**Kick-off: small Earth observation satellite, with its stand**

A university space centre wants its own satellite to map farmland, forest and floods, and to train students on the hardware. It will order two a year. Its staff assemble and service the craft in their own hall with hand tools, so any electronic unit outside the camera must come out without disturbing the camera.

**In orbit, at 490 km**
- Ground sample of 2 m or finer, over a strip at least 35 km wide.
- Turn 45° to a new target within 2 minutes.
- A 28 V supply that carries 285 W on average.
- Electronics kept between 0 and 40 °C.
- Room outside for a thermal camera, radar and radio antennas, horizon and star sensors, and the centre's science instruments and material samples.

**At launch**
- No more than 650 kg, inside a cylinder 2.4 m across and 3.0 m high above the separation plane.
- 5 g along the launcher and 1.8 g across it; first sideways mode at 15 Hz or more.
- The adapter takes a clamp-band flange of 610 mm with a 15° ramp and a register of 586 mm, 3 mm deep.
- Electrically dead until separation, with a way to disable it by hand on the ground.

**In the hall**
- The stand holds the craft as it will fly, with the camera end and the instrument side in view from the floor. Room: 3.5 m high, 6.5 m wide.

**Cost**
Aim for €20 million a craft without launch, and no more than €100,000 of tooling for the whole programme.

We have our own machine, sheet-metal and welding shops, and the usual aerospace suppliers of castings, forgings, composites, mouldings, printed parts, optics, coatings and electronics.

---

### What sets the size
At 490 km, 2 m on the ground is 8.2 µm behind a 2,000 mm focal length (2 ÷ 490,000 × 2,000). Line sensors of 160 mm then see 39 km. The body is 2,000 long and 1,100 × 1,000 in section; a deck near its middle carries the telescope on one side and the wheels on the other.

| Question | Taken | Rejected | Why |
|---|---|---|---|
| Camera | mirror telescope with a front corrector | straight lens tube | 2,000 of focal length folds into 717 from corrector to image; a straight tube fills the whole body |
| Power | two opening wings | cells on the end facing away from Earth | 1.2 m² gives 315 W in full sun; 460 W is needed before losses |
| Wing drive | springs and dampers | sun-tracking motors | one movement in a lifetime; tracking adds drives and sliding contacts |
| Turning | four reaction wheels | magnetic rods alone | rods give about 1.5 mN m, so 45° takes 14 minutes |
| Wing frame | welded aluminium tube | moulded carbon | moulds would eat the tooling allowance |

### Holding focus
The primary mirror is 380 across, the free aperture 362. A millimetre of corrector movement shifts the image by about 7.4 mm. An aluminium barrel 561 long grows 0.013 mm per kelvin, which moves the image 0.096 mm; the depth of focus is about ±0.034 mm. So the barrel is a bought carbon-fibre tube that keeps its length, with foil heaters. A shim under the corrector cell takes up the measured optics, and a focus stage of 8 mm in the focal plane unit does the rest. Three titanium blades, 1.2 thick, hold the mirror and give radially.

### Getting 5 g into a 610 ring
The sum of the pieces is about 576 kg. With the centre of mass 1 m from the ring, a corner longeron carries 7.1 kN from 5 g and 7.5 kN from 1.8 g toward its corner, 14.6 kN in all. That is about 10 MPa in a 40 mm square bar, at its screw holes.

The ring's screws sit 401 inboard of the longerons, so each corner puts 5.9 kN m into the end plate. A solid strip 30 thick and 300 wide has I = 0.68 × 10⁶ mm⁴. A welded cross of webs 190 deep has 20.7 × 10⁶, and sees about 33 MPa. The cross goes under the plate.

The side panels are honeycomb, 25 core and 0.3 skins, at 3.6 kg/m². Sheet of that weight would be 1.35 thick and several hundred times less stiff.

### Wings that fit, and open in order
Each wing has five cell fields, 390 W in full sun. Folded down in one piece it would overshoot the camera end by 300 and hit the horizon sensor. The last bay therefore folds back, and the stowed wing then clears the sensor's bracket.

- **Roots:** two springs give 3.5 N m stowed and 2.0 N m open. Against a damper of 30 N m s/rad, 90° takes about 18 s (1.57 × 30 ÷ 2.68, the logarithmic mean of the torque). Friction and cable twist are still to be measured.
- **Tips:** 2.9 N m folded, 1.3 N m open. A pin puller keeps each tip folded until both root latches report, because the wing must pass an antenna rod with less than 4 to spare.
- **Tip locks:** the springs load the pin with 7 N at 400 from the fold. At a friction of 0.3, in the catch and in its guide, it needs about 5 N to draw; the solenoid gives 20 N.
- **Hold-downs:** three a wing, each drawn to 2 kN by a T-bolt. A lift of 2 in a quarter turn needs 2.5 N m before friction; the actuator gives 8 N m.
- **On the ground:** a cord lifts the wing, and two latch pins of 10 hold its 80 N m. At 28 from the hinge that is 1.4 kN a pin, or 18 MPa in shear.

### Turning and seeing
Each flywheel is a stainless rim 194 across with 0.0121 kg m², which stores 4.7 N m s at 3,700 rpm. Four wheels tilted by 30° add up to 6.6 N m s across the body. With about 350 kg m², 1°/s takes 6.1. At 0.14 N m a wheel, 45° takes about 80 s. Any three wheels still steer all axes. Magnetic rods unload them.

A cover keeps the telescope clean. On the ground it weighs at most 4.4 N m on its hinge; the gear motor gives 10 N m, and its brake holds. A pin locks it for launch.

### Heat, power and leads
The lower face has a white window of 730 × 1,750. It emits about 480 W at 20 °C and takes in some 120 W, leaving 360 W against 285 W. Heat pipes bring heat there from the lower and side panels and the focal plane; the upper panel's has to cross the frame. Blankets cover the rest of the body. The 100 Ah battery loses about 6% in an eclipse.

A bus switch on the power board feeds the loads only while the separation switch is closed and an outside arming link is in. Cables run from unit to unit along the panels and pass most walls in grommets. Wing leads twist along the hinge axes.

### Materials and processes at two a year

| Pieces | Material | Process and what it asks |
|---|---|---|
| End plates | aluminium 6061 | pocketed on the router; corners of 12 radius |
| Longerons, cleats | aluminium 6061 | sawn; the longerons' rows of panel threads cut on the router, the other holes drilled in jigs |
| Cross | aluminium 6061 | laser-cut plates and a sawn tube, welded, then faced and tapped |
| Panel skins | aluminium 5052 | laser-cut, bonded to bought core |
| Wing frame | aluminium 6061 | sawn tube and milled corners, welded; hinge bores reamed afterwards |
| Root forks | aluminium 7075 | milled |
| Wheel base, tower; flywheel, shaft | aluminium; stainless 304 | turned and milled |
| Corrector cell, barrel flanges, mirror plate | aluminium 6061 | routed, drilled in jigs |
| Aperture and sensor hoods, shrouds | aluminium 5052 | laser-cut, rolled or formed, welded |
| Wheel and aperture covers | aluminium 5052 | spun; corners rounded |
| Radomes | PA12 | nylon powder printing |
| Stand | steel S235 | sawn tube, laser-cut plate, welded |

Optics, cased electronic units, motors, actuators, dampers and heat pipes are bought; the wheel and power boards are made to our own layout.

### Assembly, service and the stand
Longerons, camera end plate and deck come first; the deck brings the telescope and wheels, built aside. The launcher plate follows with its cross. Units are mounted on panels lying flat. The lower panel closes first, then the two sides, then the upper one, so most plugs are made through an open side and the last three through two hatches. For service, the upper and side panels come off without touching the telescope, a side panel after its wing, the upper panel and the screws of its link pipes, and the near one after the cone antenna too. Hand tools do for this: socket screws, screwed plugs and taped blankets. The lower panel can come off only once the craft is off the stand and the focal plane's heat pipe is unscrewed from it.

The stand is 80 mm square tube with six pads. It tilts the craft by 45°, which shows both faces and points the camera downward, away from falling dust. The wings go on there, and the arming link last.

### Check against the brief

| Target | Verdict |
|---|---|
| 2 m sample | met straight down, 1.96 m: the line sensors are ordered with pixels of 8 µm (8 ÷ 2,000 × 490); pixels over 8.2 would miss it. Tilted by 45°, from 722 km, it is 2.9 m or coarser: missed, and a longer focal length, with longer line sensors to keep the 35 km strip, is needed if the centre wants 2 m there too |
| 35 km strip | met, 39 km |
| 45° in 2 min | about 80 s, or 92 s about a diagonal, where two wheels do the work; to be tested |
| 28 V, 285 W | met only if the craft faces the sun between pictures: 780 W × 0.62 sunlit × 0.8 = 387 W. Held on Earth all orbit under a noon sun, it gets about 200 W (780 ÷ π × 0.8): missed. The flight plan must keep at least two orbits in three for the sun, (2 × 387 + 200) ÷ 3 = 325 W; does the centre's mapping allow that? |
| 0 to 40 °C | the white window has 75 W spare at 20 °C; the upper panel, which has no heat pipe to it, and the cold side are to be tested. At 0 °C the window still sheds 240 W net, so for lighter loads the panels need heaters, which aren't in the model; the upper panel's 38 W across the frame must be worked out |
| Outside equipment | met, all placed |
| 650 kg | met on paper, 576 kg; 45 kg over my own budget of 531 |
| 2.4 × 3.0 m | met, 2.03 × 2.60 m |
| 5 g and 1.8 g | cross about 33 MPa, against some 80 at yield beside a weld; its corner screws, and the plate from there to the longerons, must be worked out; whole craft to be tested |
| 15 Hz | not shown: estimated 15.4 to 17.2 Hz without the adapter's give, which must be added to the sum; under 15, the cross needs deeper webs; then to be tested |
| Adapter | met, flange 610 with a 15° ramp, register 586 and 3 deep; the ring is 45 high and the sun sensor outside it 40, so that ends 5 short of the separation plane. A sensor of 52 would stand 7 past it, outside the space allowed |
| Dead until separation | met for the loads, by switch and link; the battery and charge lines stay live: missed there, and a slipped spanner can burn someone. The battery must have a relay in its case, worked by the same switch and link, and closed by the ground supply for charging; how to keep it from failing open in orbit has to be worked out |
| Unit exchange | to be tried for the upper and side panels, the end plates and the deck; missed where the lower panel has to come off, since the camera's heat pipe is screwed to it. That panel's units must come out through an open side instead, over the longeron; the 32 kg battery needs a slide that keeps it off the corrector cell |
| Hall | met standing, 3.14 m high, 5.54 m wide; missed in lifting, since the craft comes down from 900 above, 4.04 m without the hoist. It needs a stand that tips up with it |
| Cost, tooling | not costed: prices of bought units, jigs and formers are still to be had; served by welded aluminium wings, sawn and laser-cut stock, and no moulds or dies, only jigs and two formers for spinning |

The weak spots are the thin frequency margin, the fixed wings and the gap of less than 4 mm past the antenna rod. Each 10 K that a wing is warmer than the body takes 0.4 of it, and welding takes more, so the cone antenna must go some 10 further out from the camera end. The sample rails are solid, 2.5 kg each, and are the first place to save mass.

### To do next
All four hold up the release of the model that follows. The first two aren't yet in it, and the third decides whether its wings are large enough.

1. Agree the cut-off with the battery's maker, and wire it.
2. Design the slide, then try every lower unit past the camera.
3. Settle the share of sun-facing orbits with the centre.
4. Close the other misses and open sums named above.

design.py (build123d, millimetres) builds the pieces and their assembly, and ends with product, the parts list, where each made piece names the folder of its shop programs. Part 1 of 6:

FILE: design.py
"""Craft frame: x (a) toward the instrument face, y along the wings, z (u) from the aperture end to the launcher end."""
import math
from collections import namedtuple

from build123d import *


PITCH = {3: 0.5, 4: 0.7, 5: 0.8, 6: 1, 8: 1.25, 10: 1.5, 12: 1.75, 16: 1.5, 20: 1.5, 24: 1.5, 32: 1.5}  # fine threads from M16 up
CLEAR = {3: 3.4, 4: 4.5, 5: 5.5, 6: 6.6, 8: 9, 10: 11}
HEAD = {3: 5.5, 4: 7, 5: 8.5, 6: 10, 8: 13, 10: 16}  # ISO 4762
COUNTERBORE = {4: 8, 5: 10, 6: 11, 8: 15, 10: 18}
LEAD_IN = 0.5
EDGE_BREAK = 0.3  # on cut edges that a hand meets
UP, DOWN = (Align.CENTER, Align.CENTER, Align.MIN), (Align.CENTER, Align.CENTER, Align.MAX)
FLIP = Rot(180, 0, 0)

# Body
TILT, BODY_Z = 45, 1315  # the stand holds the middle of the aperture end at this height
BODY_L, BODY_A, BODY_Y = 2000, 1100, 1000
PLATE_A, PLATE_Y, PLATE_T, PLATE_R = 1140, 1050, 30, 10
CORE_T, SKIN_T = 25, 0.3
PANEL_T, PANEL_L = CORE_T + 2 * SKIN_T, BODY_L - 2 * PLATE_T
IN_A, IN_Y = BODY_A / 2 - PANEL_T, BODY_Y / 2 - PANEL_T
LONGERON, DOWEL, DOWEL_AT = 40, 6, 12
EDGE_U, EDGE_SUNK = range(100, BODY_L, 300), 10  # panel screws in the longerons
INSERT_ROOM = 2.5  # potted inserts stray by up to 1.9 over a panel's length: the panel screws, and the skins' holes over the inserts, have this much room
EDGE_WASHER_D, EDGE_WASHER_BORE, EDGE_WASHER_T, EDGE_COUNTERBORE = 12, 6.4, 1.6, 15  # ISO 7089 M6, under each panel screw
END_SCREW_X, END_SUNK = {"aperture": (-200, 200), "launcher": (-300, -100, 100, 300)}, 7  # end plate screws in the panels' edges
PANEL_SHIM_T, PANEL_SHIM_L = 1, 40  # the panels are this much shorter than the longerons; a shim at each end screw fills the gap
PANEL_END = BODY_L - PLATE_T - PANEL_SHIM_T
MEMBER_W = {"near": 30, "far": 30, "upper": 20, "lower": 20}  # at the launcher end a solid edge member is bonded between each panel's skins
HOIST_Y, HOIST_DEEP = 400, 24  # M12 for four swivel hoist rings, in the upper edges of the end plates
PIPE_W, PIPE_L = 14, 1600  # heat pipes
PIPE_X = {"near": (170, 330), "far": (-170, -330), "upper": (-130, 250), "lower": (-300, -150, 0, 150, 300)}  # the radiator's middle pipe serves the focal plane alone
LINK_U, LINK_T, LINK_W, LINK_R = (610, 1720), 12, 16, 135  # bent heat pipes lead from the side panels' pipes to the radiator's
LINK_PAD_L, LINK_PAD_W, LINK_PAD_T, LINK_SCREWS = 60, 100, 4, (40, 70)
FLOOR_T, POCKET_R, BAYS = 3, 12, 5  # plates pocketed from solid
RIB_T = {"aperture": 5, "launcher": 8}
# A welded cross of deep webs under the launcher plate leads the launch loads, 5 g along the body and 1.8 g across it, from the ring to the four longerons
CROSS_ANGLE = math.degrees(math.atan2(IN_Y - LONGERON / 2, IN_A - LONGERON / 2))
CROSS_ARMS = CROSS_ANGLE, 180 - CROSS_ANGLE, 180 + CROSS_ANGLE, -CROSS_ANGLE
CROSS_R, CROSS_KNEE, CROSS_H, CROSS_TIP, CROSS_T, CROSS_HUB, CROSS_HUB_WALL = 645, 480, 190, 100, 12, 50, 5
CROSS_FLANGE_W, CROSS_FLANGE_T, CROSS_CHORD_W, CROSS_CHORD_T = 64, 14, 50, 10
CROSS_SCREW_R, CROSS_SCREW_SIDE, CROSS_SUNK = ((245, 315), (575, 620)), 20, 9  # at the ring and at the corners
REAMED_UNDER = 0.02  # holes for pressed pins
RADIATOR_W, RADIATOR_L = 730, 1750  # the heat leaves by a window in the lower blanket, 360 W at 20 C
DECK_U, DECK_CORE_T, DECK_SKIN_T, DECK_GAP = 1060, 50, 1, 1  # honeycomb, held at its corners and near the middle of each side
DECK_T = DECK_CORE_T + 2 * DECK_SKIN_T
CLEAT, CLEAT_T, CLEAT_HOLE = 50, 6, 30
PANEL_CLEAT_L, PANEL_CLEAT_T, PANEL_CLEAT_X = 80, 10, {"near": -110, "far": -110, "upper": 0, "lower": -90}
PANEL_CLEAT_HOLES = [(CLEAT_HOLE, -25), (CLEAT_HOLE, 25)]
HATCH_A, HATCH_Y, HATCH_HOLE, HATCH_D, HATCH_PCD, HATCH_T = 170, 375, 150, 200, 180, 4  # the last plugs are made through two hatches
HATCH_LANE_U = 1690  # a hand passes here under the cross
BLANKET_T, BLANKET_R, BLANKET_LAP, BLANKET_GAP, BLANKET_SLOPE = 3, 12, 70, 1, 90
BLANKET_RUN = [(-BLANKET_T, True), (PLATE_T, True), (PLATE_T + BLANKET_SLOPE, False),  # along the body, and whether it lies on a plate's rim there
               (BODY_L - PLATE_T - BLANKET_SLOPE, False), (BODY_L - PLATE_T, True), (BODY_L + BLANKET_T, True)]
BUTTON_D, BUTTON_T, BUTTON_STEM, BUTTON_STEM_L, BUTTON_U = 14, 3, 5, 12, range(130, BODY_L, 580)
RING_D, RING_H, RING_WALL, RING_LIP, RING_FOOT, RING_PCD = 610, 45, 8, 9, 20, 556  # 24 inch clamp band flange
RING_RAMP, RING_RIM, RING_ROOT_R, RING_REGISTER, RING_REGISTER_H = 15, 4, 1, 586, 3  # the spigot of the launcher's adapter enters the register, and takes the side load
RING_BORE, SWITCH_Y = RING_PCD - 24, 200
CABLE_HOLE, BUNDLE_HOLE, TRUNK_HOLE = 14, 20, 30  # each has a rubber grommet

# Stand
TUBE, TUBE_WALL, TUBE_R, STAND_Y = 80, 3, 5, 460
POST_X, LEG_X, LEG_ANGLE, RAIL_Z, BRACE_Z, BEAM_A = -1280, 490, 61, 180, 1400, -620
FOOT_T, FOOT_W, SILL_L, REAR_FOOT_L, FRONT_FOOT_L, TOE_L = 10, 120, 235, 270, 190, 68
PAD_L, PAD_W, PAD_T, SHIM_W, SHIM_T, PAD_A = 160, 130, 10, 106, 5, (-480, -280)
PAD_Y = STAND_Y + TUBE / 2 - PAD_W  # the pads' inner edge
PAD_HOLES, PAD_HOLE_D, PAD_WASHER_T = [(-50, 22), (50, 22)], 14, 2.5  # drilled from a template after welding, with 2 of play each way
SIN, COS = math.sin(math.radians(TILT)), math.cos(math.radians(TILT))
LEG_SIN, LEG_TAN = math.sin(math.radians(LEG_ANGLE)), math.tan(math.radians(LEG_ANGLE))
SILL_Z = FOOT_T + TUBE
POST_TOP = BODY_Z - (BODY_A / 2 + SHIM_T + PAD_T) / COS - POST_X
POST_U = (POST_TOP - BODY_Z) * SIN - POST_X * COS
SLOPE_U = -SHIM_T - PAD_T - TUBE / 2
SLOPE_Z = BODY_Z + SLOPE_U / COS  # the sloping beams cross x = 0 at this height
APEX_X = (LEG_X * LEG_TAN + FOOT_T - SLOPE_Z) / (1 + LEG_TAN)
APEX_MITRE = (TILT + LEG_ANGLE) / 2
RAIL_X0 = RAIL_Z - SLOPE_Z + TUBE / 2 / SIN
RAIL_X1 = LEG_X - (RAIL_Z - FOOT_T) / LEG_TAN - TUBE / 2 / LEG_SIN
STAND_TUBES = {  # length on the centre line, mitres at start and end
    "post": (POST_TOP - SILL_Z, 0, TILT),
    "slope": ((APEX_X + SLOPE_Z - SILL_Z) / SIN, -TILT, APEX_MITRE),
    "leg": ((APEX_X + SLOPE_Z - FOOT_T) / LEG_SIN, 90 - LEG_ANGLE, -APEX_MITRE),
    "rail": (RAIL_X1 - RAIL_X0, TILT, LEG_ANGLE - 90),
    "sill": (SILL_L, 0, 0),
    "cross": (2 * STAND_Y - TUBE, 0, 0),
}
VENT = 6

# Wings. Wing frame: x outward from the root axis, y toward the sun, z along the root axis
HINGE_UP, HINGE_U, WING_UP, SPAR_Z = 55, 1915, 50, 385
SPAR_D, WING_RIB_D, WING_WALL = 32, 25, 2
SHORT_BAY, LONG_BAY, ROOT_RIB, FOLD_RIB, TIP_OVER = 385, 490, 25, 15, 22
RIBS = [ROOT_RIB + SHORT_BAY * s + LONG_BAY * n for s, n in ((0, 0), (1, 0), (1, 1), (1, 2), (2, 2))]
FOLD_X, FOLD_UP = RIBS[-1] + FOLD_RIB, 24  # the tip bay folds back at the double rib, so that the stowed wing clears the horizon sensor
TIP_RIBS = [FOLD_X + FOLD_RIB, FOLD_X + FOLD_RIB + SHORT_BAY]
STRINGER_W, STRINGER_T, STRINGER_Z, STRINGER_OVER = 16, 3, 128, 10
GUSSET_L, GUSSET_H = 60, 65
EDGE_BAR_W, EDGE_BAR_L, LACE_PITCH, LACE_NOTCH = 20, {"long": 340, "short": 270}, 40, (8, 5)  # the cell fields' edges lie on bars along the spars
MESH_ANGLE, TAB_X, TAB_ANGLE, TAB_L, TAB_W, TAB_T = 30, 1560, 45, 50, 14, 5
FIELD_W, FIELD_T, FIELD_GAP, CELL_L, CELL_ROWS, CELL_GAP = 736, 1.5, 12, 40, 9, 3
NODE_T, SPIGOT_L, LUG_R, LUG_L, LUG_BACK, LUG_TOP, LUG_LEAD_IN = 32, 25, 40, 55, 10, 70, 1.5
FORK_GAP, CHEEK_T, FORK_BASE, FORK_TAIL, FORK_HEAD = 34.3, 26, 8, 115, 50
FORK_W, FORK_HOLES = FORK_GAP + 2 * CHEEK_T, [(0, -100), (0, -55), (0, 36)]
ROOT_PIN, ROOT_ARBOR, ROOT_ARBOR_L = 12, 20, 36
LATCH_R, LATCH_ANGLE, LATCH_HOLE = 28, 270, 10.5  # the pin drops in with 0.25 all round and catches 6.8 deep
STOP_ANGLE, STOP_PIN, STOP_PIN_L, STOP_PIN_SUNK = 135, 8, 110, 14
ROOT_WIRE, ROOT_COIL_R, ROOT_COIL_PITCH, ROOT_COILS, ROOT_LEGS = 2.5, 13, 2.9, 10, (60, 30)  # 3.5 N m a wing stowed, 2 open
ROOT_LEG_IN = math.degrees(math.atan2(WING_UP, ROOT_RIB) + math.acos((ROOT_COIL_R + (ROOT_WIRE + WING_RIB_D) / 2) / math.hypot(WING_UP, ROOT_RIB)))
ROOT_LEG_OUT = STOP_ANGLE - math.degrees(math.acos((ROOT_COIL_R + (ROOT_WIRE + STOP_PIN) / 2) / LATCH_R))
ROOT_WOUND = 360 * ROOT_COILS + ROOT_LEG_OUT - ROOT_LEG_IN
KNUCKLE_L, KNUCKLE_H, EAR_R, EAR_ROOM, EAR_GAP, FOLD_PIN, FOLD_ARBOR, FOLD_ARBOR_L = 40, 42, 10, 28, 1, 8, 17, 51
FOLD_WIRE, FOLD_COIL_PITCH, FOLD_COILS, FOLD_LEG = 2.3, 2.7, 17, 23  # 2.9 N m a tip folded, 1.3 open
DAMPER_D, DAMPER_L, DAMPER_SHAFT, LEAF_T, LEAF_W = 20, 44, 8, 2.5, 25  # one damper hinge in the middle of each fold
DAMPER_PAD_W, DAMPER_PAD_T, DAMPER_X, DAMPER_HOLES = 16, 6, 17.5, [(0, -12), (0, 12)]
ROOT_PRELOAD, FOLD_PRELOAD = 120, 145  # degrees that the springs are wound when open
ROOT_DAMPER_D, ROOT_DAMPER_L, ROOT_DAMPER_SQUARE, ROOT_DAMPER_FOOT, ROOT_DAMPER_FOOT_T = 50, 44, 14, 84, 8  # 30 N m s/rad: 18 s to open when weightless
ROOT_DAMPER_HOLES, LEVER_Z, LEVER_T, LEVER_HUB, LEVER_W = [(0, -33), (0, 33)], 155, 12, 20, 22
ROOT_DAMPER_Z = LEVER_Z - LEVER_T / 2 - 1  # its face
LEVER_L, LEVER_ANGLE = math.hypot(ROOT_RIB, WING_UP), math.degrees(math.atan2(WING_UP, ROOT_RIB))
PULLER_D, PULLER_L, PULLER_STROKE, LOCK_NOSE, LOCK_PIN, LOCK_HOLE = 19, 36, 10, 12, 5, 5.5  # pin pullers and fold latches have an M10 nose
LOCK_EAR_R, LOCK_Z, CATCH_R, CATCH_T, CATCH_GAP = 10, 20, 8, 5, 1.5  # a pin puller keeps the tip folded until the root has latched
FOLD_LATCH_DOWN, FOLD_LATCH_Z, FOLD_LATCH_TRAVEL, PAIR_DOWN, PAIR_HOLE = 32, 100, 5, 17, 5  # under the fold rib, as is a field's pair
STRIKE_T, STRIKE_W, STRIKE_GAP, STRIKE_HOLE, STRIKE_TURN, STRIKE_FLAT, STRIKE_LIP, STRIKE_RAMP = 3, 18, 0.5, 5.2, 25, 10, 22, 15
FOLD_COIL_R = FOLD_UP - (WING_RIB_D + FOLD_WIRE) / 2
SPAR_L, TIP_SPAR_L = FOLD_X - KNUCKLE_L - LUG_L, TIP_RIBS[1] + TIP_OVER - FOLD_X - KNUCKLE_L
TIE_U, TIE_HEAD, TIE_HEAD_T, TIE_CONE, TIE_THREAD, TIE_BORE = (440, 1005, 1550), 30, 10, 3, 20, 14
TIE_PIN_HOLE, TIE_PIN_PCD, TIE_SPOOL = 3, 19, 40  # holes for a pin spanner; a solid spool in the honeycomb
# Stowed, a post under each of three ribs stands with its cup on the cone of a bush; a T-bolt turns across the cup's slot and draws it down
TIE_POSTS = {"Outer tie post": (RIBS[3], TIE_U[0]), "Middle tie post": (RIBS[2], TIE_U[1]), "Inner tie post": (RIBS[1], TIE_U[2])}
CUP_D, CUP_T, CUP_SOLE, CUP_SLOT, CUP_HOLES, CUP_HOLE_D, CUP_SUNK = 56, 8, 4.5, (19, 7), [(-21, 0), (21, 0)], 5, 4.5  # its screws have 0.5 of play each way
CUP_Z, TIE_SHIM_T = TIE_HEAD_T - TIE_CONE, 1  # the shim is made 0.2 to 3 thick, so that all three cups seat at once
TIE_POST_T, TIE_POST_H, TIE_FOOT_H, TIE_WINDOW = 16, HINGE_UP + WING_UP - CUP_Z - CUP_T - TIE_SHIM_T, 24, (28, 12)
T_BOLT_W, T_BOLT_H, T_BOLT_TURN, T_BOLT_DRAW = 6, 5, 90, 2  # a cam in the release unit draws it in as it turns, and loads a pack of disc springs to 2 kN
WING_LEAD_U = HINGE_U - 155  # the latches' leads enter the body here

# Telescope: a Maksutov-Cassegrain of 360 aperture and 2000 focal length, 4.6 degrees on a line of 160
OPTIC_A, APERTURE, OPTIC_D = -60, 362, 380
LENS_R1, LENS_R2, LENS_T, LENS_U = 790, 816, 38, 335  # the back vertex carries the secondary spot
MIRROR_R, MIRROR_HOLE, MIRROR_T, MIRROR_U = 1545, 190, 42, 860
FLEXURE_H, FLEXURE_PCD, FLEXURE_W, FLEXURE_BLADE, FLEXURE_R = 8, 320, 30, 1.2, 4.2  # blades that give radially, 0.5 N a micron
FLEXURE_PAD, FLEXURE_PAD_T, FLEXURE_FOOT, FLEXURE_FOOT_T, FLEXURE_HOLES = 20, 3, 50, 6, [(-19, 0), (19, 0)]
BACK_U, BACK_T, SCOPE_D, SCOPE_PCD = MIRROR_U + MIRROR_T + FLEXURE_H, 25, 480, 454
BARREL_D, BARREL_T, FLANGE_T, FLANGE_ID = 420, 3, 10, 400  # the barrel is of carbon fibre, which keeps its length; the focus then holds over 2.4 K each way
BARREL_SPIGOT, BARREL_GLUE = 20, 0.5  # an elastic bond lets the flanges grow in it
FOCUS_SHIM_T = 3  # made 1 to 5 thick to suit the measured optics; 1 of it moves the image by 7.4
LENS_SAG = LENS_R1 - math.sqrt(LENS_R1**2 - (APERTURE / 2) ** 2)
CELL_H, CELL_LIP, GASKET_T, GASKET_SQUEEZE = 58, 6, 2, 0.25
RETAINER_D, RETAINER_T, RETAINER_PCD, CENTRING_Z, CENTRING_L = 420, 4, 406, 26, 16  # three screws centre the corrector in the finished telescope
LENS_BACK_SAG = LENS_R2 - math.sqrt(LENS_R2**2 - (APERTURE / 2) ** 2)
LENS_EDGE = LENS_T + LENS_SAG - LENS_BACK_SAG
RETAINER_Z = round(CELL_LIP + LENS_EDGE + 2 * (GASKET_T - GASKET_SQUEEZE), 1)
HEATER_L, HEATER_T, HEATER_ARC, HEATER_TABS = 400, 0.3, 170, ((170, 450), (190, 480))  # under a blanket, foil heaters keep the barrel within 1 K
CELL_U = LENS_U - LENS_T - LENS_SAG - GASKET_T + GASKET_SQUEEZE - CELL_LIP
BARREL_U = CELL_U + CELL_H + FOCUS_SHIM_T + FLANGE_T
BARREL_L, SHADE_L = BACK_U - FLANGE_T - BARREL_U, 210
SPOT_D, CONE_BAFFLE_D, CONE_BAFFLE_L, CONE_BAFFLE_T, CONE_BAFFLE_FOOT = 170, 240, 180, 2, 6  # with the central baffle it hides the entrance from the whole line
SPOT_SAG = LENS_R2 - math.sqrt(LENS_R2**2 - (SPOT_D / 2 + CONE_BAFFLE_FOOT + 1) ** 2)
STRAY_D, STRAY_T, STRAY_L = 180, 3, 235  # central baffle
FIELD_LENS_D, FIELD_CLEAR, FRONT_LENS_R, FRONT_LENS_T, FRONT_LENS_U = 168, 162, 540, 16, 768  # plano-convex
REAR_LENS_R1, REAR_LENS_R2, REAR_LENS_T, REAR_LENS_U = 255, 1000, 12, 860  # a negative meniscus
REAR_LENS_SAG = REAR_LENS_R1 - math.sqrt(REAR_LENS_R1**2 - (FIELD_CLEAR / 2) ** 2)
LENS_RING_SEAT, SENSOR_DEEP = 14, 54.5  # the image lies this deep in the focal plane unit, in the middle of its stage's travel
LENS_RING_U = FRONT_LENS_U + FRONT_LENS_T - LENS_RING_SEAT
LENS_RING_L = REAR_LENS_U - REAR_LENS_SAG + LENS_RING_SEAT - LENS_RING_U
FOCAL_WASHER_T, FOCAL_SOCKET_Y = 3, -50  # a heat pipe takes the focal plane's heat to the radiator, and washers keep it from the mirror
FOCAL_PIPE_R, FOCAL_PAD_W, FOCAL_PAD_L, COLD_PAD_L, COLD_PAD_U = 50, 56, 180, 280, 840  # its saddles, on the focal plane and on the radiator
FOCAL_PAD_HOLES, COLD_PAD_HOLES = [(x, y) for x in (-70, 70) for y in (-20, 20)], [(x, y) for x in (-20, 20) for y in (-120, 0, 120)]
BIPOD_R, BIPOD_T, BIPOD_SPAN, BIPOD_TOP = 205, 16, 150, 12
BIPOD_H = DECK_U - BACK_U - BACK_T

# Aperture hood and cover
HOOD_D, HOOD_T, HOOD_H, HOOD_FLANGE_T, HOOD_FLANGE_D, HOOD_PCD = 550, 2, 100, 4, 566, 500
COVER_D, COVER_T, COVER_H, COVER_R, COVER_GAP = 584, 1.5, 22, 8, 0.5
COVER_AXIS_A, COVER_AXIS_H, COVER_OPEN = -400, 60, 95
COVER_UP = HOOD_FLANGE_T + HOOD_H + COVER_GAP + COVER_T - COVER_AXIS_H  # the cover's outside above its axis
ARM_Y, ARM_T, ARM_HUB, ARM_H, ARM_L, ARM_HOLES = 80, 14, 14, 14, 170, (100, 150)
TRUNNION_Y, TRUNNION_T, TRUNNION_W, TRUNNION_FOOT, TRUNNION_FOOT_T, TRUNNION_R = 94, 10, 104, 36, 8, 32
TRUNNION_HOLES = [(-43, 24), (43, 24)]
COVER_LOCK_DOWN, COVER_LOCK_R, COVER_LOCK_BOSS, COVER_LOCK_PORT = 13, 272.5, 16, 230  # a pin puller in the hood locks the cover for launch

# Reaction wheels: 203 across, 102 high, 4.7 N m s
WHEEL_D, WHEEL_H, WHEEL_COVER_T, WHEEL_PCD = 203, 102, 1.5, 190.5
WHEEL_IN = WHEEL_D - 2 * WHEEL_COVER_T
BASE_H, BASE_STEP, BASE_FLOOR, BASE_ROOM, BASE_WELL, BASE_WELL_R, BASE_SKIN = 29, 8, 10, 182, 42, 67, 3
SEAL_Z, SEAL_CORD, SEAL_GROOVE, SEAL_D, RIM_SCREW_Z = 24, 3, 4, 195.2, 12.5
SKIRT_STEP, SKIRT_Z, SKIRT_CONE = 1.5, 17, 4.2  # the cover's screw holes pass clear of the O-ring, and a 20 deg cone leads it in
SKIRT_D = WHEEL_D + 2 * SKIRT_STEP
BOARD_Z, BOARD_T, BOARD_OD, BOARD_ID, BOARD_PCD = 14, 1.6, 176, 92, 150
TOWER_D, TOWER_TOP, TOWER_FLANGE, TOWER_FLANGE_T, TOWER_PCD, TOWER_PILOT, PILOT_H = 64, 68, 84, 5, 74, 36, 3
BEARING_D, BEARING_BORE, BEARING_W, LOWER_BEARING, UPPER_BEARING, STATOR_Z, LEAD_Z = 26, 10, 8, 20, 65, 36, 56  # 6000 bearings
CAP_T, CAP_BOSS, CAP_TOP, CAP_PCD = 5, 40, 78, 57
SHAFT_SHOULDER, SHAFT_TOP, WEB_Z, HUB_TOP, HUB_D, SET_SCREW_Z = 13.5, 99.5, 80, 90, 24, 86.5
FLY_D, FLY_ID, FLY_Z0, FLY_Z1, WEB_T, WEB_FLAT, SPOKE_W, WINDOW_R = 194, 176, 39, 72, 3, 72, 12, 7
WHEEL_TILT, WHEEL_AT, SLOPE_L, BRACKET_W, BRACKET_T, BRACKET_FOOT = 30, 410, 236, 212, 3, 30
WHEEL_SIN, WHEEL_COS = math.sin(math.radians(WHEEL_TILT)), math.cos(math.radians(WHEEL_TILT))
BRACKET_RUN = SLOPE_L / WHEEL_COS
BRACKET_LINE = [(-BRACKET_FOOT, 0), (0, 0), (SLOPE_L * WHEEL_COS, SLOPE_L * WHEEL_SIN), (BRACKET_RUN, 0), (BRACKET_RUN + BRACKET_FOOT, 0)]
BRACKET_HOLES = [(x, y) for x in (-20, BRACKET_RUN + 20) for y in (-80, 80)]

# Outside fittings
CASE_W, CASE_L, CASE_H, CASE_WALL, CASE_FLOOR, CASE_POST, CASE_BOSS_H, LID_T, POWER_LID_T = 190, 325, 72, 3, 4, 9, 12, 3, 6
CASE_HOLES = [(x, y) for x in (-75, 75) for y in (-110, 110)]
CARD_W, CARD_L, CARD_HOLES = 120, 270, [(x, y) for x in (-52, 52) for y in (-125, 0, 125)]
LID_HOLES = [(x * (CASE_W / 2 - CASE_POST), y * (CASE_L / 2 - CASE_POST)) for x in (-1, 1) for y in (-1, 1)]
POWER_SOCKETS, DRIVER_SOCKET, ARMING_SOCKET = [(x, y) for x in (-40, 40) for y in range(-110, 111, 44)], 2, 8
HEAVY_SOCKETS = {"Battery": (0, -88), "Charge regulator": (0, 88)}  # each lies over its plug on the board
POWER_LID_H, BOARD_PLUG_H, HEAVY_PIN_PITCH = 60, 25, 5.7  # the lid is a cap, with room for the leads to loop above the mated plugs
HEAVY_PEG_D, HEAVY_PEG_X, HEAVY_PEG_OUT = 3, 10.9, 3.2  # the pegs of the board's two heavy headers
COUNTER_H, PICKUP_D, PICKUP_H, PICKUP_Y, PICKUP_SOCKET_Y = 25, 20, 6, 100, 30  # the dust counter's lid is its impact plate, with two pickups bonded under it
GAP_PAD, GAP_PAD_AT = (24, 54), (20, -22)  # under the bus switch
TRAY_L, TRAY_W, TRAY_T, TRAY_BOSS = 200, 110, 20, (115, 50, 24)
TRAY_HOLES = [(x, y) for x in (-86, 86) for y in (-41, 41)]
HOUSINGS = {"spectrometer": (140, 250, 178), "radiometer": (140, 300, 128)}  # across, along, high
SHROUD_T, SHROUD_R, TOP_T, DRUM_D, DRUM_H, DRUM_EYE = 1.2, 12, 3, 150, 188, 40
SHROUD_GAP = 1  # each shroud hangs from its radiator, and ends clear of the panel behind the blanket's edge
RAIL_L, RAIL_W, RAIL_H, RAIL_BEAM, RAIL_FOOT, RAIL_PITCH = 330, 50, 75, 42, 70, 190
RAIL_HOLES = [(-RAIL_PITCH / 2, 0), (RAIL_PITCH / 2, 0)]
POST_D, POST_H, SUN_D, SUN_H = 66, 100, 76, 40  # on the launcher plate a sun sensor ends 5 short of the separation plane
LOOP_L, LOOP_H, LOOP_D, LOOP_R, LOOP_FEED, LOOP_BASE_L, LOOP_BASE_W, LOOP_BASE_T, LOOP_HUB = 520, 85, 12, 24, 135, 440, 36, 4, 32
LOOP_HOLES, LOOP_STAY = [(0, -50), (0, -390)], 410
CAN_A, CAN_L, CAN_W, CAN_H, CAN_T, CAN_OUT, CAN_U, CAN_CHEEK = 90, 290, 120, 175, 2, 175, 65, 12
SLOT_W, SLOT_AT, SLOT_DEEP = 26, 98, 10
ELL_W, ELL_L, ELL_T, ELL_HOLES = 220, 220, 5, [(x, y) for x in (-97, 97) for y in (50, 205)]
CAN_HOLES = [(x * (CAN_L - CAN_CHEEK) / 2, y) for x in (-1, 1) for y in (-40, 40)]
SCANNER_HOLES, ELL_PORT = [(-60, 0), (60, 0)], 110
DISC_A, DISC_Y, DISC_U, DISC_D, DISC_T = -310, -730, -46, 440, 6
CONE_D, CONE_TIP, CONE_H, CONE_T, CONE_TIP_R = 300, 30, 420, 2, 8
CONE_BASE_T, CONE_PCD, CONE_SOCKET, FEED_HOLE = 12, 260, (80, -80), 40
OUTRIGGER_W, OUTRIGGER_T, OUTRIGGER_HOLES = 100, 8, [(x, y) for x in (-32, 32) for y in (-90, 30)]
DISC_WASHER_D, DISC_WASHER_BORE, DISC_WASHER_T = 10, 5.3, 1  # ISO 7089 M5; they keep the tips of the outrigger's screws off the cone's base
FEED_D, FEED_KNOB, FEED_HEAD, FEED_FOOT = 12, 28, 30, 6
FEED_L = 154
INSULATOR_D, INSULATOR_H, SLEEVE_WALL, SLEEVE_LIP = 24, DISC_T + 1, 1.5, 2  # antennas stand on insulators
TERMINAL_H, TERMINAL_WALL, TERMINAL_HOLE, TERMINAL_STUD = 10, 4, 7, 8  # a coaxial terminal bears on the earthed wall, and its insulated stud is screwed into the rod
BOOM_A, BOOM_Y, BOOM_D, BOOM_WALL, BOOM_L, BOOM_FLANGE, BOOM_FLANGE_T, BOOM_PCD = 60, 335, 60, 2, 420, 90, 6, 77
HORN_BORE, HORN_BACK, HORN_THREAD, HORN_NOSE, PROBE_AT, PROBE_L, PROBE_H = 26, 8, 32, 20, 16, 8.5, 10  # guide for 8.0 to 8.4 GHz, cut-off 6.8; the probe is a quarter wave from its back
FLARE_D, FLARE_L, FLARE_FOOT, FLARE_WALL, HORN_FLAT = 60, 70, 44, 2, 15  # a flat on its nose turns each probe toward the boom
YOKE_PITCH, YOKE_END, YOKE_T, RADOME_D, RADOME_H, RADOME_T, RADOME_PCD, HORN_D, HORN_L = 210, 150, 8, 120, 110, 3, 136, 40, 100
PROBE_Z = HORN_L - HORN_BACK - PROBE_AT
BOOM_PORT = BOOM_L + BOOM_FLANGE_T - PROBE_Z
THERMAL_A, THERMAL_Y, SNOUT_D, SNOUT_L, SNOUT_FLANGE, SNOUT_PCD, SNOUT_WALL, LENS_CAP_D, LENS_CAP_H = 405, 250, 130, 180, 166, 150, 5, 150, 50
VEE_A, VEE_Y, VEE_TURN, VEE_SPREAD, VEE_FOOT, VEE_BOSS, VEE_H, VEE_PCD, VEE_STAY_D = 425, -372, 25, 6, 100, 60, 45, 82, 4
VEE_RODS = {"mast": (25, 500, -10, -VEE_SPREAD), "whip": (10, 520, 18, VEE_SPREAD)}  # diameter, length, offset, lean
VEE_SUNK, MAST_WALL, MAST_PLUG_L, MAST_WELD, VEE_POCKET, VEE_PORT_X = 25, 1.5, 15, 2, 16, 4

# Units inside: across, along, high, kg, sockets on top
SOCKET_WALL, SOCKET_H, SOCKET_UP, PLUG_L, EAR_W, EAR_T, SOCKET_PITCH = 3, 12, 75, 38, 20, 6, 36
HEAVY_THREAD, HEAVY_X, BATTERY_Y = 20, 95, 225  # the battery and the charge regulator have a larger socket beside the upper one
LEAD_PLUG_L, LEAD_SOCKET_DEEP, WALL_SOCKET_D, WALL_SOCKET_L, WALL_SOCKET_FLANGE, WALL_SOCKET_H = 20, 7, 24, 32, 32, 4
UNITS = {
    "Radar receiver": (340, 260, 130, 13, 2), "Radar processor": (340, 260, 130, 12, 2), "Computer": (340, 260, 130, 12, 3),
    "Recorder": (340, 260, 130, 12, 4), "Transmitter": (340, 260, 110, 10, 3), "Command radio": (340, 260, 110, 9, 3),
    "Science unit": (280, 260, 130, 10, 4), "Navigation receiver": (280, 260, 110, 7, 2), "Accelerometer unit": (280, 260, 130, 9, 0),
    "Heater controller": (280, 260, 110, 8, 3), "Gyro unit": (280, 260, 130, 10, 4), "Charge regulator": (280, 260, 130, 11, 3),
    "Battery": (300, 400, 180, 32, 0), "Focal plane": (260, 200, 95, 6.5, 1), "Release driver": (220, 140, 100, 2.5, 5),
}
RELEASE_D, RELEASE_H, RELEASE_FLANGE, RELEASE_PCD = 60, 70, 90, 76
ROD_D, ROD_L, ROD_UP, SADDLE_PITCH, SADDLE_W, SADDLE_T, SADDLE_FOOT = 40, 600, 28, 400, 84, 20, 8  # torque rods
SADDLE_HOLES = [(-35, 0), (35, 0)]
TRACKER_W, TRACKER_L, TRACKER_EYE, CAMERA_W, CAMERA_L, CAMERA_EYE = 150, 200, 100, 190, 200, 110
TRACKER_A, TRACKER_TILT = 398, 45  # they look 45 deg from the wings' normal, and 90 from each other
TRACKER_PORT, TRACKER_FOOT_D, TRACKER_FOOT_T, TRACKER_PCD, TRACKER_SHIFT = 190, 250, 6, 225, 26
TRACKER_HOOD_D, TRACKER_HOOD_T, TRACKER_HOOD_L, TRACKER_FLANGE_T = 130, 3, 100, 8


def corners(across, along):
    return [(x * across / 2, y * along / 2) for x in (-1, 1) for y in (-1, 1)]


def circle_of(diameter, count, first=0):
    turns = [math.radians(first + 360 * k / count) for k in range(count)]
    return [(diameter / 2 * math.cos(t), diameter / 2 * math.sin(t)) for t in turns]


def ears(across, along):
    """The four screw holes in a unit's side flanges."""
    return corners(across - EAR_W, along - 2 * EAR_W)


def instrument_size(name):
    """The science instrument that stands inside a shroud."""
    across, along, high = HOUSINGS[name]
    return across - 24, along - 24, high


# The faces of the craft, each with z outward and its outside at z = 0; the panels have y along u
FACE = {
    "near": Location(Plane((0, -BODY_Y / 2, 0), (1, 0, 0), (0, -1, 0))),
    "far": Location(Plane((0, BODY_Y / 2, 0), (-1, 0, 0), (0, 1, 0))),
    "upper": Location(Plane((BODY_A / 2, 0, 0), (0, 1, 0), (1, 0, 0))),
    "lower": Location(Plane((-BODY_A / 2, 0, 0), (0, -1, 0), (-1, 0, 0))),
    "aperture": Rot(180, 0, 0), "launcher": Pos(0, 0, BODY_L), "deck": Pos(0, 0, DECK_U + DECK_T),
}
THICK = {"near": PANEL_T, "far": PANEL_T, "upper": PANEL_T, "lower": PANEL_T, "aperture": PLATE_T, "launcher": PLATE_T, "deck": DECK_T}
PANEL_W = {"near": 2 * IN_A, "far": 2 * IN_A, "upper": 2 * IN_Y, "lower": 2 * IN_Y}
SENSE = {"near": (1, 1), "far": (-1, 1), "upper": (1, 1), "lower": (-1, 1), "aperture": (1, -1), "launcher": (1, 1), "deck": (1, 1)}
Seat = namedtuple("Seat", "face at inside holes thread ports opening")


def seat(face, x, y, holes=(), thread=5, ports=(), opening=None, turn=0, inside=False):
    """A mounting place at craft coordinates x, y on a face: its tapped holes, its plain holes (x, y, d),
    and the blanket's opening for it: a diameter, an ellipse's two, or (x0, x1, y0, y1)."""
    at = Pos(SENSE[face][0] * x, SENSE[face][1] * y, -THICK[face] * inside) * Rot(0, 180 * inside, 0) * Rot(0, 0, turn)
    return Seat(face, at, inside, holes, thread, ports, opening)


def unit_seat(name, face, x, y):
    return seat(face, x, y, ears(*UNITS[name][:2]), inside=True)


def centred(across, along):
    return -across / 2, across / 2, -along / 2, along / 2


CENTRE, PORT = [(0, 0)], [(0, 0, CABLE_HOLE)]
SIDE_COLUMN, END_COLUMN, ROWS = 250, 200, (340, 820, 1460)  # where the units stand; the shortest jumper has 120 free to bow when it is plugged
PAD_OPENING = (-PAD_L / 2 - BLANKET_T, PAD_L / 2 + BLANKET_T, 0, SHIM_W)
SEATS = {
    "dust counter": seat("near", -185, 657, CASE_HOLES, ports=PORT, opening=centred(CASE_W, CASE_L)),
    "sample tray": seat("near", -190, 1055, TRAY_HOLES, opening=centred(TRAY_L, TRAY_W)),
    "spectrometer": seat("upper", -20, 435, ears(*instrument_size("spectrometer")[:2]), ports=PORT, opening=centred(*HOUSINGS["spectrometer"][:2])),
    "radiometer": seat("upper", -20, 850, ears(*instrument_size("radiometer")[:2]), ports=PORT, opening=centred(*HOUSINGS["radiometer"][:2])),
    "drum": seat("upper", 150, 970, circle_of(DRUM_D - 26, 4, 45), ports=PORT, opening=DRUM_D),
    "long rail": seat("upper", 340, 605, RAIL_HOLES, 6, opening=centred(RAIL_PITCH + RAIL_FOOT, RAIL_W), turn=90),
    "cross rail": seat("upper", -50, 80, RAIL_HOLES, 6, opening=centred(RAIL_PITCH + RAIL_FOOT, RAIL_W)),
    "side rail": seat("far", -155, 98, RAIL_HOLES, 6, opening=centred(RAIL_PITCH + RAIL_FOOT, RAIL_W)),
    "sensor post": seat("upper", 415, 975, CENTRE, 16, opening=SUN_D),
    "sun sensor": seat("upper", -265, 1140, CENTRE, 16, opening=SUN_D),
    "navigation antenna": seat("upper", -70, 630, CENTRE, 16, opening=110),
    "loop": seat("upper", -240, 940, LOOP_HOLES, ports=[(0, -LOOP_FEED, CABLE_HOLE)], opening=(-LOOP_BASE_W / 2, LOOP_BASE_W / 2, LOOP_BASE_W / 2 - LOOP_BASE_L, LOOP_BASE_W / 2)),
    "hood": seat("aperture", OPTIC_A, 0, circle_of(HOOD_PCD, 6, 30), ports=[(0, 0, FLANGE_ID)], opening=HOOD_FLANGE_D),
    "boom": seat("aperture", BOOM_A, BOOM_Y, circle_of(BOOM_PCD, 4, 45), ports=[(0, 0, BUNDLE_HOLE)], opening=BOOM_FLANGE),
    "snout": seat("aperture", THERMAL_A, THERMAL_Y, circle_of(SNOUT_PCD, 4), ports=[(0, 0, CAMERA_EYE)], opening=SNOUT_FLANGE),
    "vee": seat("aperture", VEE_A, VEE_Y, circle_of(VEE_PCD, 4, 45), ports=[(VEE_PORT_X, 0, TRUNK_HOLE)], opening=VEE_FOOT, turn=VEE_TURN),
    "end sun sensor": seat("aperture", 420, 95, CENTRE, 16, opening=SUN_D),
    "cover lead": seat("aperture", COVER_AXIS_A, 335, ports=PORT, opening=CABLE_HOLE),
    "cover lock lead": seat("aperture", OPTIC_A + COVER_LOCK_PORT, 0, ports=PORT),
    "thermal camera": seat("aperture", THERMAL_A, THERMAL_Y, ears(CAMERA_W, CAMERA_W - 2 * EAR_W), inside=True, turn=90),
    "ring": seat("launcher", 0, 0, circle_of(RING_PCD, 24, 7.5), 8, opening=RING_D),
    "separation switch": seat("launcher", 0, SWITCH_Y, CENTRE, 16, inside=True),
    "top sun sensor": seat("launcher", -400, -250, CENTRE, 16, opening=SUN_D),
    "umbilical": seat("launcher", -400, 250, CENTRE, WALL_SOCKET_D, opening=WALL_SOCKET_FLANGE),
    "Release driver": unit_seat("Release driver", "launcher", -110, 350),
    "outrigger": seat("near", DISC_A, PLATE_T / 2, opening=centred(OUTRIGGER_W, PLATE_T + 10)),
    "arming": seat("lower", 60, 1480, CENTRE, WALL_SOCKET_D),
    "cold pad": seat("lower", 0, COLD_PAD_U, COLD_PAD_HOLES, inside=True),
    "Battery": seat("lower", BATTERY_Y, 320, ears(*UNITS["Battery"][:2]), 8, inside=True),
    "radiator": seat("lower", 0, BODY_L / 2, opening=centred(RADIATOR_W, RADIATOR_L)),
    "power unit": seat("lower", END_COLUMN, 1500, CASE_HOLES, inside=True),
    "Recorder": unit_seat("Recorder", "far", SIDE_COLUMN, ROWS[0]),
    "Transmitter": unit_seat("Transmitter", "far", SIDE_COLUMN, ROWS[1]),
    "Computer": unit_seat("Computer", "near", SIDE_COLUMN, ROWS[2]),
    "Radar receiver": unit_seat("Radar receiver", "near", SIDE_COLUMN, ROWS[0]),
    "Radar processor": unit_seat("Radar processor", "near", SIDE_COLUMN, ROWS[1]),
    "Command radio": unit_seat("Command radio", "far", SIDE_COLUMN, ROWS[2]),
    "Science unit": unit_seat("Science unit", "upper", -END_COLUMN, 280),
    "Navigation receiver": unit_seat("Navigation receiver", "upper", -END_COLUMN, ROWS[2]),
    "Accelerometer unit": unit_seat("Accelerometer unit", "upper", END_COLUMN, ROWS[2]),
    "Heater controller": unit_seat("Heater controller", "lower", -END_COLUMN, ROWS[0]),
    "Gyro unit": unit_seat("Gyro unit", "lower", -END_COLUMN, ROWS[1]),
    "Charge regulator": unit_seat("Charge regulator", "lower", -END_COLUMN, ROWS[2]),
    "focal lead": seat("deck", OPTIC_A, FOCAL_SOCKET_Y, ports=[(0, 0, TRUNK_HOLE)]),
    "upper trunk": seat("deck", IN_A - SOCKET_UP, -END_COLUMN),
    "cone lead": seat("deck", -200, 425, ports=[(0, 0, TRUNK_HOLE)]),
    "lower trunk": seat("deck", SOCKET_UP - IN_A, -END_COLUMN, ports=[(0, 0, TRUNK_HOLE)]),
    "battery trunk": seat("deck", SOCKET_UP - IN_A, BATTERY_Y + HEAVY_X, ports=[(0, 0, TRUNK_HOLE)]),
}
SIDES = {"near": -1, "far": 1}
BUTTONS = [(side, s * (BODY_A / 2 - BLANKET_LAP - 25), u) for side in SIDES for s in (-1, 1) for u in BUTTON_U] + [("upper", 0, TIE_U[-1])]
for k, (face, x, u) in enumerate(BUTTONS):
    SEATS[f"button {k}"] = seat(face, x, u, CENTRE, BUTTON_STEM, opening=BUTTON_STEM)
RODS = {"rod a": ("deck", -60, -330, 0), "rod y": ("deck", 320, 20, 90), "rod u": ("lower", 0, 370, 90)}
for rod, (face, x, y, turn) in RODS.items():
    SEATS[rod] = seat(face, x, y, [(s * SADDLE_PITCH / 2, x) for s in (-1, 1) for x, _ in SADDLE_HOLES], inside=True, turn=turn)
for side, sign in SIDES.items():
    SEATS[f"{side} can"] = seat(side, CAN_A, CAN_U, ELL_HOLES, 6, [(0, ELL_PORT, CABLE_HOLE)], (-ELL_W / 2, ELL_W / 2, 0, ELL_L))
    SEATS[f"{side} wing lead"] = seat(side, 0, WING_LEAD_U, ports=[(0, 0, BUNDLE_HOLE)], opening=BUNDLE_HOLE)
    SEATS[f"{side} post"] = seat("lower", sign * PAD_Y, POST_U, PAD_HOLES, 10, opening=PAD_OPENING, turn=sign * 90)
    SEATS[f"{side} trunnion"] = seat("aperture", COVER_AXIS_A, sign * TRUNNION_Y, TRUNNION_HOLES, 6, opening=(-TRUNNION_W / 2, TRUNNION_W / 2, 0, TRUNNION_FOOT), turn=90 + sign * 90)
    SEATS[f"{side} hatch"] = seat("launcher", HATCH_A, sign * HATCH_Y, circle_of(HATCH_PCD, 6), ports=[(0, 0, HATCH_HOLE)], opening=HATCH_D)
    for u in (PLATE_T / 2, BODY_L - PLATE_T / 2):
        SEATS[f"{side} hoist {u}"] = seat("upper", sign * HOIST_Y, u, opening=centred(PLATE_T + 10, PLATE_T + 10))
    SEATS[f"{side} feeder"] = seat(side, 45, HINGE_U - 125, CENTRE, WALL_SOCKET_D, opening=WALL_SOCKET_FLANGE)
    SEATS[f"{side} damper"] = seat(side, ROOT_DAMPER_Z - ROOT_DAMPER_L / 2, HINGE_U, ROOT_DAMPER_HOLES, 6, opening=centred(ROOT_DAMPER_L, ROOT_DAMPER_FOOT))
    for u in LINK_U:
        for k, (face, x) in enumerate([("lower", sign * y) for y in PIPE_X["lower"] if y > 0] + [(side, a) for a in PIPE_X["near"]]):
            SEATS[f"{side} link {u} pad {k}"] = seat(face, x, u, corners(*LINK_SCREWS), inside=True)
    SEATS[f"{side} trunk"] = seat("deck", SIDE_COLUMN, sign * (IN_Y - SOCKET_UP), ports=[(0, 0, TRUNK_HOLE)])
    SEATS[f"{side} release lead"] = seat("deck", 0, sign * (IN_Y - SOCKET_UP / 2), ports=[(0, 0, TRUNK_HOLE)])
    for k in range(2):
        SEATS[f"{side} fork {k}"] = seat(side, (2 * k - 1) * SPAR_Z, HINGE_U, FORK_HOLES, 8, opening=(-FORK_W / 2, FORK_W / 2, -FORK_TAIL, HINGE_UP))
        SEATS[f"{side} pad {k}"] = seat("aperture", PAD_A[k], sign * PAD_Y, PAD_HOLES, 10, opening=PAD_OPENING, turn=90 + sign * 90)
    for k, u in enumerate(TIE_U):
        SEATS[f"{side} tie {k}"] = seat(side, 0, u, ports=[(0, 0, TIE_THREAD + 0.2)], opening=TIE_HEAD)
        SEATS[f"{side} release {k}"] = seat(side, 0, u, circle_of(RELEASE_PCD, 3), turn=180, inside=True)
TRACKERS, TRACKER_BORE = {"lower": -1, "upper": 1}, TRACKER_HOOD_D - 2 * TRACKER_HOOD_T
TRACKER_BEAM = TRACKER_BORE / math.cos(math.radians(TRACKER_TILT)), TRACKER_BORE  # its view, as the plate cuts it
for end, sign in TRACKERS.items():
    SEATS[f"{end} tracker"] = seat("launcher", sign * TRACKER_A, 0, circle_of(TRACKER_PCD, 3, 60)[::2] + circle_of(TRACKER_PCD, 3)[1:], ports=[(0, 0, TRACKER_PORT)], turn=90 - 90 * sign, inside=True)
    SEATS[f"{end} tracker view"] = seat("launcher", sign * (TRACKER_A - TRACKER_SHIFT + TRACKER_FOOT_T + PLATE_T), 0, opening=TRACKER_BEAM)
SEATS["disc lead"] = seat("near", DISC_A, 110, ports=PORT, opening=CABLE_HOLE)
for k, (x, y) in enumerate(circle_of(2 * WHEEL_AT, 4, 45)):
    SEATS[f"wheel {k + 1}"] = seat("deck", x, y, BRACKET_HOLES, 6, turn=225 + 90 * k)
for k, (x, y) in enumerate(circle_of(2 * BIPOD_R, 3)):
    SEATS[f"bipod {k}"] = seat("deck", OPTIC_A + x, y, ports=[(s * BIPOD_SPAN / 2, 0, CLEAR[8]) for s in (-1, 1)], turn=90 + 120 * k)
LONGERONS = [Pos(x * (IN_A - LONGERON / 2), y * (IN_Y - LONGERON / 2)) * Rot(0, 0, 90 * k) for k, (x, y) in enumerate(((1, 1), (-1, 1), (-1, -1), (1, -1)))]

for k, corner in enumerate(LONGERONS):
    spot = (corner * Pos(-LONGERON / 2 - CLEAT_HOLE, 0)).position
    SEATS[f"cleat {k}"] = seat("deck", spot.X, spot.Y, CENTRE, 6, inside=True)
for face, x, y, turn in (("near", PANEL_CLEAT_X["near"], -IN_Y, 90), ("far", PANEL_CLEAT_X["far"], IN_Y, -90), ("upper", IN_A, PANEL_CLEAT_X["upper"], 180), ("lower", -IN_A, PANEL_CLEAT_X["lower"], 0)):
    SEATS[f"{face} cleat"] = seat("deck", x, y, PANEL_CLEAT_HOLES, 6, turn=turn)


def tapped_holes(face):
    """x, y, thread and side of each tapped hole in a face."""
    return [(*tuple((s.at * Pos(x, y)).position)[:2], s.thread, s.inside) for s in SEATS.values() if s.face == face for x, y in s.holes]


def plain_holes(face):
    return [(*tuple((s.at * Pos(x, y)).position)[:2], d) for s in SEATS.values() if s.face == face for x, y, d in s.ports]


def edge_holes(face):
    """A panel is screwed to two longerons and to its cleat on the deck."""
    cleat = [(SENSE[face][0] * PANEL_CLEAT_X[face] + x, DECK_U + DECK_T + up) for up, x in PANEL_CLEAT_HOLES]
    return [(side * (PANEL_W[face] - LONGERON) / 2, u) for side in (-1, 1) for u in EDGE_U] + cleat


def end_screws(face):
    return [spot for x in END_SCREW_X[face] for s in (-1, 1) for spot in ((s * (BODY_A - PANEL_T) / 2, x), (x, s * (BODY_Y - PANEL_T) / 2))]


def core_end(face):
    return PANEL_END - MEMBER_W[face]


CROSS_SCREWS = [tuple((Rot(0, 0, arm) * Pos(r, s * CROSS_SCREW_SIDE)).position)[:2] for arm in CROSS_ARMS for pair in CROSS_SCREW_R for r in pair for s in (-1, 1)]


# ---------------------------------------------------------------- catalogue units

FRAMELESS_MOTOR_OD = 50  # stator's outer diameter
FRAMELESS_MOTOR_STACK = 8  # length of the lamination stack
FRAMELESS_MOTOR_LEN = 16  # stator's length over both end windings
FRAMELESS_MOTOR_GAP_D = 35  # stator's inner diameter
FRAMELESS_MOTOR_GAP = 0.6  # air gap between rotor and stator
FRAMELESS_MOTOR_BORE = 26  # rotor's bore
FRAMELESS_MOTOR_RIM = 1.6  # bare rim on the stack's end faces, outside the windings
FRAMELESS_MOTOR_SLOTS = 18  # stator slots
FRAMELESS_MOTOR_POLES = 20  # rotor poles
FRAMELESS_MOTOR_HALL = 3  # Hall sensors, hung from a board over the upper windings down to the rotor's magnets; 0 if none
FRAMELESS_MOTOR_BOARD = 2.5  # height that the sensor board adds at +z
FRAMELESS_MOTOR_WIRE = 1.4  # phase lead's outer diameter


def make_frameless_motor_stack():
    with BuildPart() as stack:
        with Locations((0, 0, FRAMELESS_MOTOR_STACK / 2)):
            Cylinder(FRAMELESS_MOTOR_OD / 2, FRAMELESS_MOTOR_STACK)
            Cylinder(FRAMELESS_MOTOR_GAP_D / 2, FRAMELESS_MOTOR_STACK, mode=Mode.SUBTRACT)
        with Locations((0, 0, FRAMELESS_MOTOR_STACK / 2)):
            with PolarLocations(FRAMELESS_MOTOR_GAP_D / 2, FRAMELESS_MOTOR_SLOTS):
                Box(2.4, 1.2, FRAMELESS_MOTOR_STACK, mode=Mode.SUBTRACT)  # slot mouths between the teeth
    return stack.part


def make_frameless_motor_windings():
    tall = (FRAMELESS_MOTOR_LEN - FRAMELESS_MOTOR_STACK) / 2
    outer, inner = FRAMELESS_MOTOR_OD / 2 - FRAMELESS_MOTOR_RIM, FRAMELESS_MOTOR_GAP_D / 2 + 1.3
    with BuildPart() as windings:
        for z in (-tall / 2, FRAMELESS_MOTOR_STACK + tall / 2):
            with Locations((0, 0, z)):
                Cylinder(outer, tall)
                Cylinder(inner, tall, mode=Mode.SUBTRACT)
        ends = windings.edges().filter_by(GeomType.CIRCLE).group_by(Axis.Z)
        chamfer(ends[0] + ends[-1], tall * 0.3)
        for z in (-tall, FRAMELESS_MOTOR_STACK + tall):
            with Locations((0, 0, z)):
                with PolarLocations((outer + inner) / 2, FRAMELESS_MOTOR_SLOTS):
                    Box(outer - inner + 2, 0.5 + FRAMELESS_MOTOR_OD / 150, tall * 1.5, mode=Mode.SUBTRACT)  # between the coils
    return windings.part


def make_frameless_motor_rotor():
    outer = FRAMELESS_MOTOR_GAP_D / 2 - FRAMELESS_MOTOR_GAP
    with BuildPart() as rotor:
        with Locations((0, 0, FRAMELESS_MOTOR_STACK / 2)):
            Cylinder(outer, FRAMELESS_MOTOR_STACK + 4)  # the magnets stand 2 mm out at each end
            Cylinder(FRAMELESS_MOTOR_BORE / 2, FRAMELESS_MOTOR_STACK + 4, mode=Mode.SUBTRACT)
            with PolarLocations(outer, FRAMELESS_MOTOR_POLES):
                Box((outer - FRAMELESS_MOTOR_BORE / 2) * 1.1, 0.5, FRAMELESS_MOTOR_STACK + 4, mode=Mode.SUBTRACT)  # between the magnets
    return rotor.part


def make_frameless_motor_leads():
    top = (FRAMELESS_MOTOR_LEN + FRAMELESS_MOTOR_STACK) / 2
    mid = (FRAMELESS_MOTOR_OD / 2 - FRAMELESS_MOTOR_RIM + FRAMELESS_MOTOR_GAP_D / 2 + 1.3) / 2
    with BuildPart() as leads:
        for k in (-1, 0, 1):
            with Locations(Location((0, 0, 0), (0, 0, 180 + (k + 0.5) * 360 / FRAMELESS_MOTOR_SLOTS)) * Location((mid, 0, top + 7.5))):
                Cylinder(FRAMELESS_MOTOR_WIRE / 2, 15)
        if FRAMELESS_MOTOR_HALL:
            with BuildPart(mode=Mode.ADD):
                with Locations((0, 0, top + 0.6)):
                    Cylinder(mid + 2, 1.2)
                    Cylinder(FRAMELESS_MOTOR_GAP_D / 2 + 0.4, 1.2, mode=Mode.SUBTRACT)
                    Box(FRAMELESS_MOTOR_OD, FRAMELESS_MOTOR_OD, 9, align=(Align.MAX, Align.CENTER, Align.CENTER), mode=Mode.SUBTRACT)
                for k in (-1, 0, 1):  # the sensors reach down beside the magnets' ends, 120 electrical degrees apart
                    with Locations(Location((0, 0, 0), (0, 0, k * 240 / FRAMELESS_MOTOR_POLES)) * Location((FRAMELESS_MOTOR_GAP_D / 2 + 0.65, 0, FRAMELESS_MOTOR_STACK + 0.2))):
                        Box(1, 2.8, top + 0.8 - FRAMELESS_MOTOR_STACK, align=(Align.CENTER, Align.CENTER, Align.MIN))
                for k in (-2, -1, 0, 1, 2):
                    with Locations((mid, k * 1.4, top + FRAMELESS_MOTOR_BOARD / 2)):
                        Box(1.2, 1.2, FRAMELESS_MOTOR_BOARD)  # pads of the five thin sensor leads
    return leads.part


INDEX_PLUNGER_D = 16  # body's thread
INDEX_PLUNGER_PITCH = 1.5  # thread pitch, fine
INDEX_PLUNGER_PIN = 10  # pin diameter, hardened, -0.02 to -0.05
INDEX_PLUNGER_TRAVEL = 8  # the pin stands out by, and draws back by
INDEX_PLUNGER_THREAD = 26  # thread length under the hexagon
INDEX_PLUNGER_AF = 19  # hexagon across flats
INDEX_PLUNGER_HEX = 8  # hexagon height
INDEX_PLUNGER_COLLAR = 14  # height of the swivel collar over the hexagon; the sensor in it finds a step on the pin once that stands 6 out
INDEX_PLUNGER_BOSS = 18  # the collar's M8 socket stands this far from the axis
INDEX_PLUNGER_KNOB = 31  # knob diameter
INDEX_PLUNGER_KNOBH = 29  # knob height


INDEX_PLUNGER_SOCKET = Pos(INDEX_PLUNGER_BOSS, 0, INDEX_PLUNGER_HEX + INDEX_PLUNGER_COLLAR / 2) * Rot(0, 90, 0)


def make_index_plunger_body():
    with BuildPart() as body:
        Cylinder(INDEX_PLUNGER_D / 2, INDEX_PLUNGER_THREAD, align=(Align.CENTER, Align.CENTER, Align.MAX))
        chamfer(body.edges().group_by(Axis.Z)[0], 0.6 * INDEX_PLUNGER_PITCH)
        with BuildSketch():
            RegularPolygon(INDEX_PLUNGER_AF / 2, 6, major_radius=False)
        extrude(amount=INDEX_PLUNGER_HEX)
        with Locations((0, 0, INDEX_PLUNGER_HEX)):
            Cylinder(INDEX_PLUNGER_AF / 2 - 0.5, INDEX_PLUNGER_COLLAR, align=UP)
        with Locations(INDEX_PLUNGER_SOCKET):
            Cylinder(6, INDEX_PLUNGER_BOSS, align=DOWN)
        lead_socket(INDEX_PLUNGER_SOCKET)
        Cylinder(INDEX_PLUNGER_PIN / 2 + 0.03, 4 * INDEX_PLUNGER_THREAD, mode=Mode.SUBTRACT)
    return body.part


def make_index_plunger_plunger():
    low, r = INDEX_PLUNGER_HEX + INDEX_PLUNGER_COLLAR + 0.3, INDEX_PLUNGER_KNOB / 2  # the knob's underside
    with BuildPart() as plunger:
        with Locations((0, 0, -INDEX_PLUNGER_THREAD - INDEX_PLUNGER_TRAVEL)):
            Cylinder(INDEX_PLUNGER_PIN / 2, INDEX_PLUNGER_THREAD + INDEX_PLUNGER_TRAVEL + low + 1, align=(Align.CENTER, Align.CENTER, Align.MIN))
        chamfer(plunger.edges().group_by(Axis.Z)[0], 0.08 * INDEX_PLUNGER_PIN)
        with BuildSketch(Plane.XZ):
            with BuildLine():
                neck = Spline((0.62 * r, low), (0.94 * r, low + 0.55 * INDEX_PLUNGER_KNOBH), tangents=((-0.1, 1), (1, 0.9)))
                rim = ThreePointArc(neck @ 1, (r, low + 0.65 * INDEX_PLUNGER_KNOBH), (0.93 * r, low + 0.76 * INDEX_PLUNGER_KNOBH))
                crown = Spline(rim @ 1, (0, low + INDEX_PLUNGER_KNOBH), tangents=((-0.6, 0.5), (-1, 0)))
                Polyline(crown @ 1, (0, low), neck @ 0)
            make_face()
        revolve(axis=Axis.Z)
    return plunger.part


PLANETARY_GEAR_MOTOR_D = 56  # gearbox diameter
PLANETARY_GEAR_MOTOR_MOTOR = 52  # motor diameter
PLANETARY_GEAR_MOTOR_GEAR = 61.5  # gearbox length, longer with each stage
PLANETARY_GEAR_MOTOR_CAN = 92  # motor length behind it
PLANETARY_GEAR_MOTOR_ENC = 38  # length of the cap over brake and encoder, without its plug
PLANETARY_GEAR_MOTOR_PLUG = 12  # height of the plug on the cap
PLANETARY_GEAR_MOTOR_SHAFT = 12  # shaft diameter
PLANETARY_GEAR_MOTOR_FLAT = 11  # shaft thickness at the flat
PLANETARY_GEAR_MOTOR_CUT = 25  # length of the flat
PLANETARY_GEAR_MOTOR_E = 32  # shaft length from the front face
PLANETARY_GEAR_MOTOR_BOSS = 32  # centring boss diameter
PLANETARY_GEAR_MOTOR_BH = 4  # centring boss height
PLANETARY_GEAR_MOTOR_PCD = 44  # bolt circle
PLANETARY_GEAR_MOTOR_N = 4  # tapped holes
PLANETARY_GEAR_MOTOR_MS = 5  # thread of the holes
PLANETARY_GEAR_MOTOR_DEEP = 10  # depth of the holes
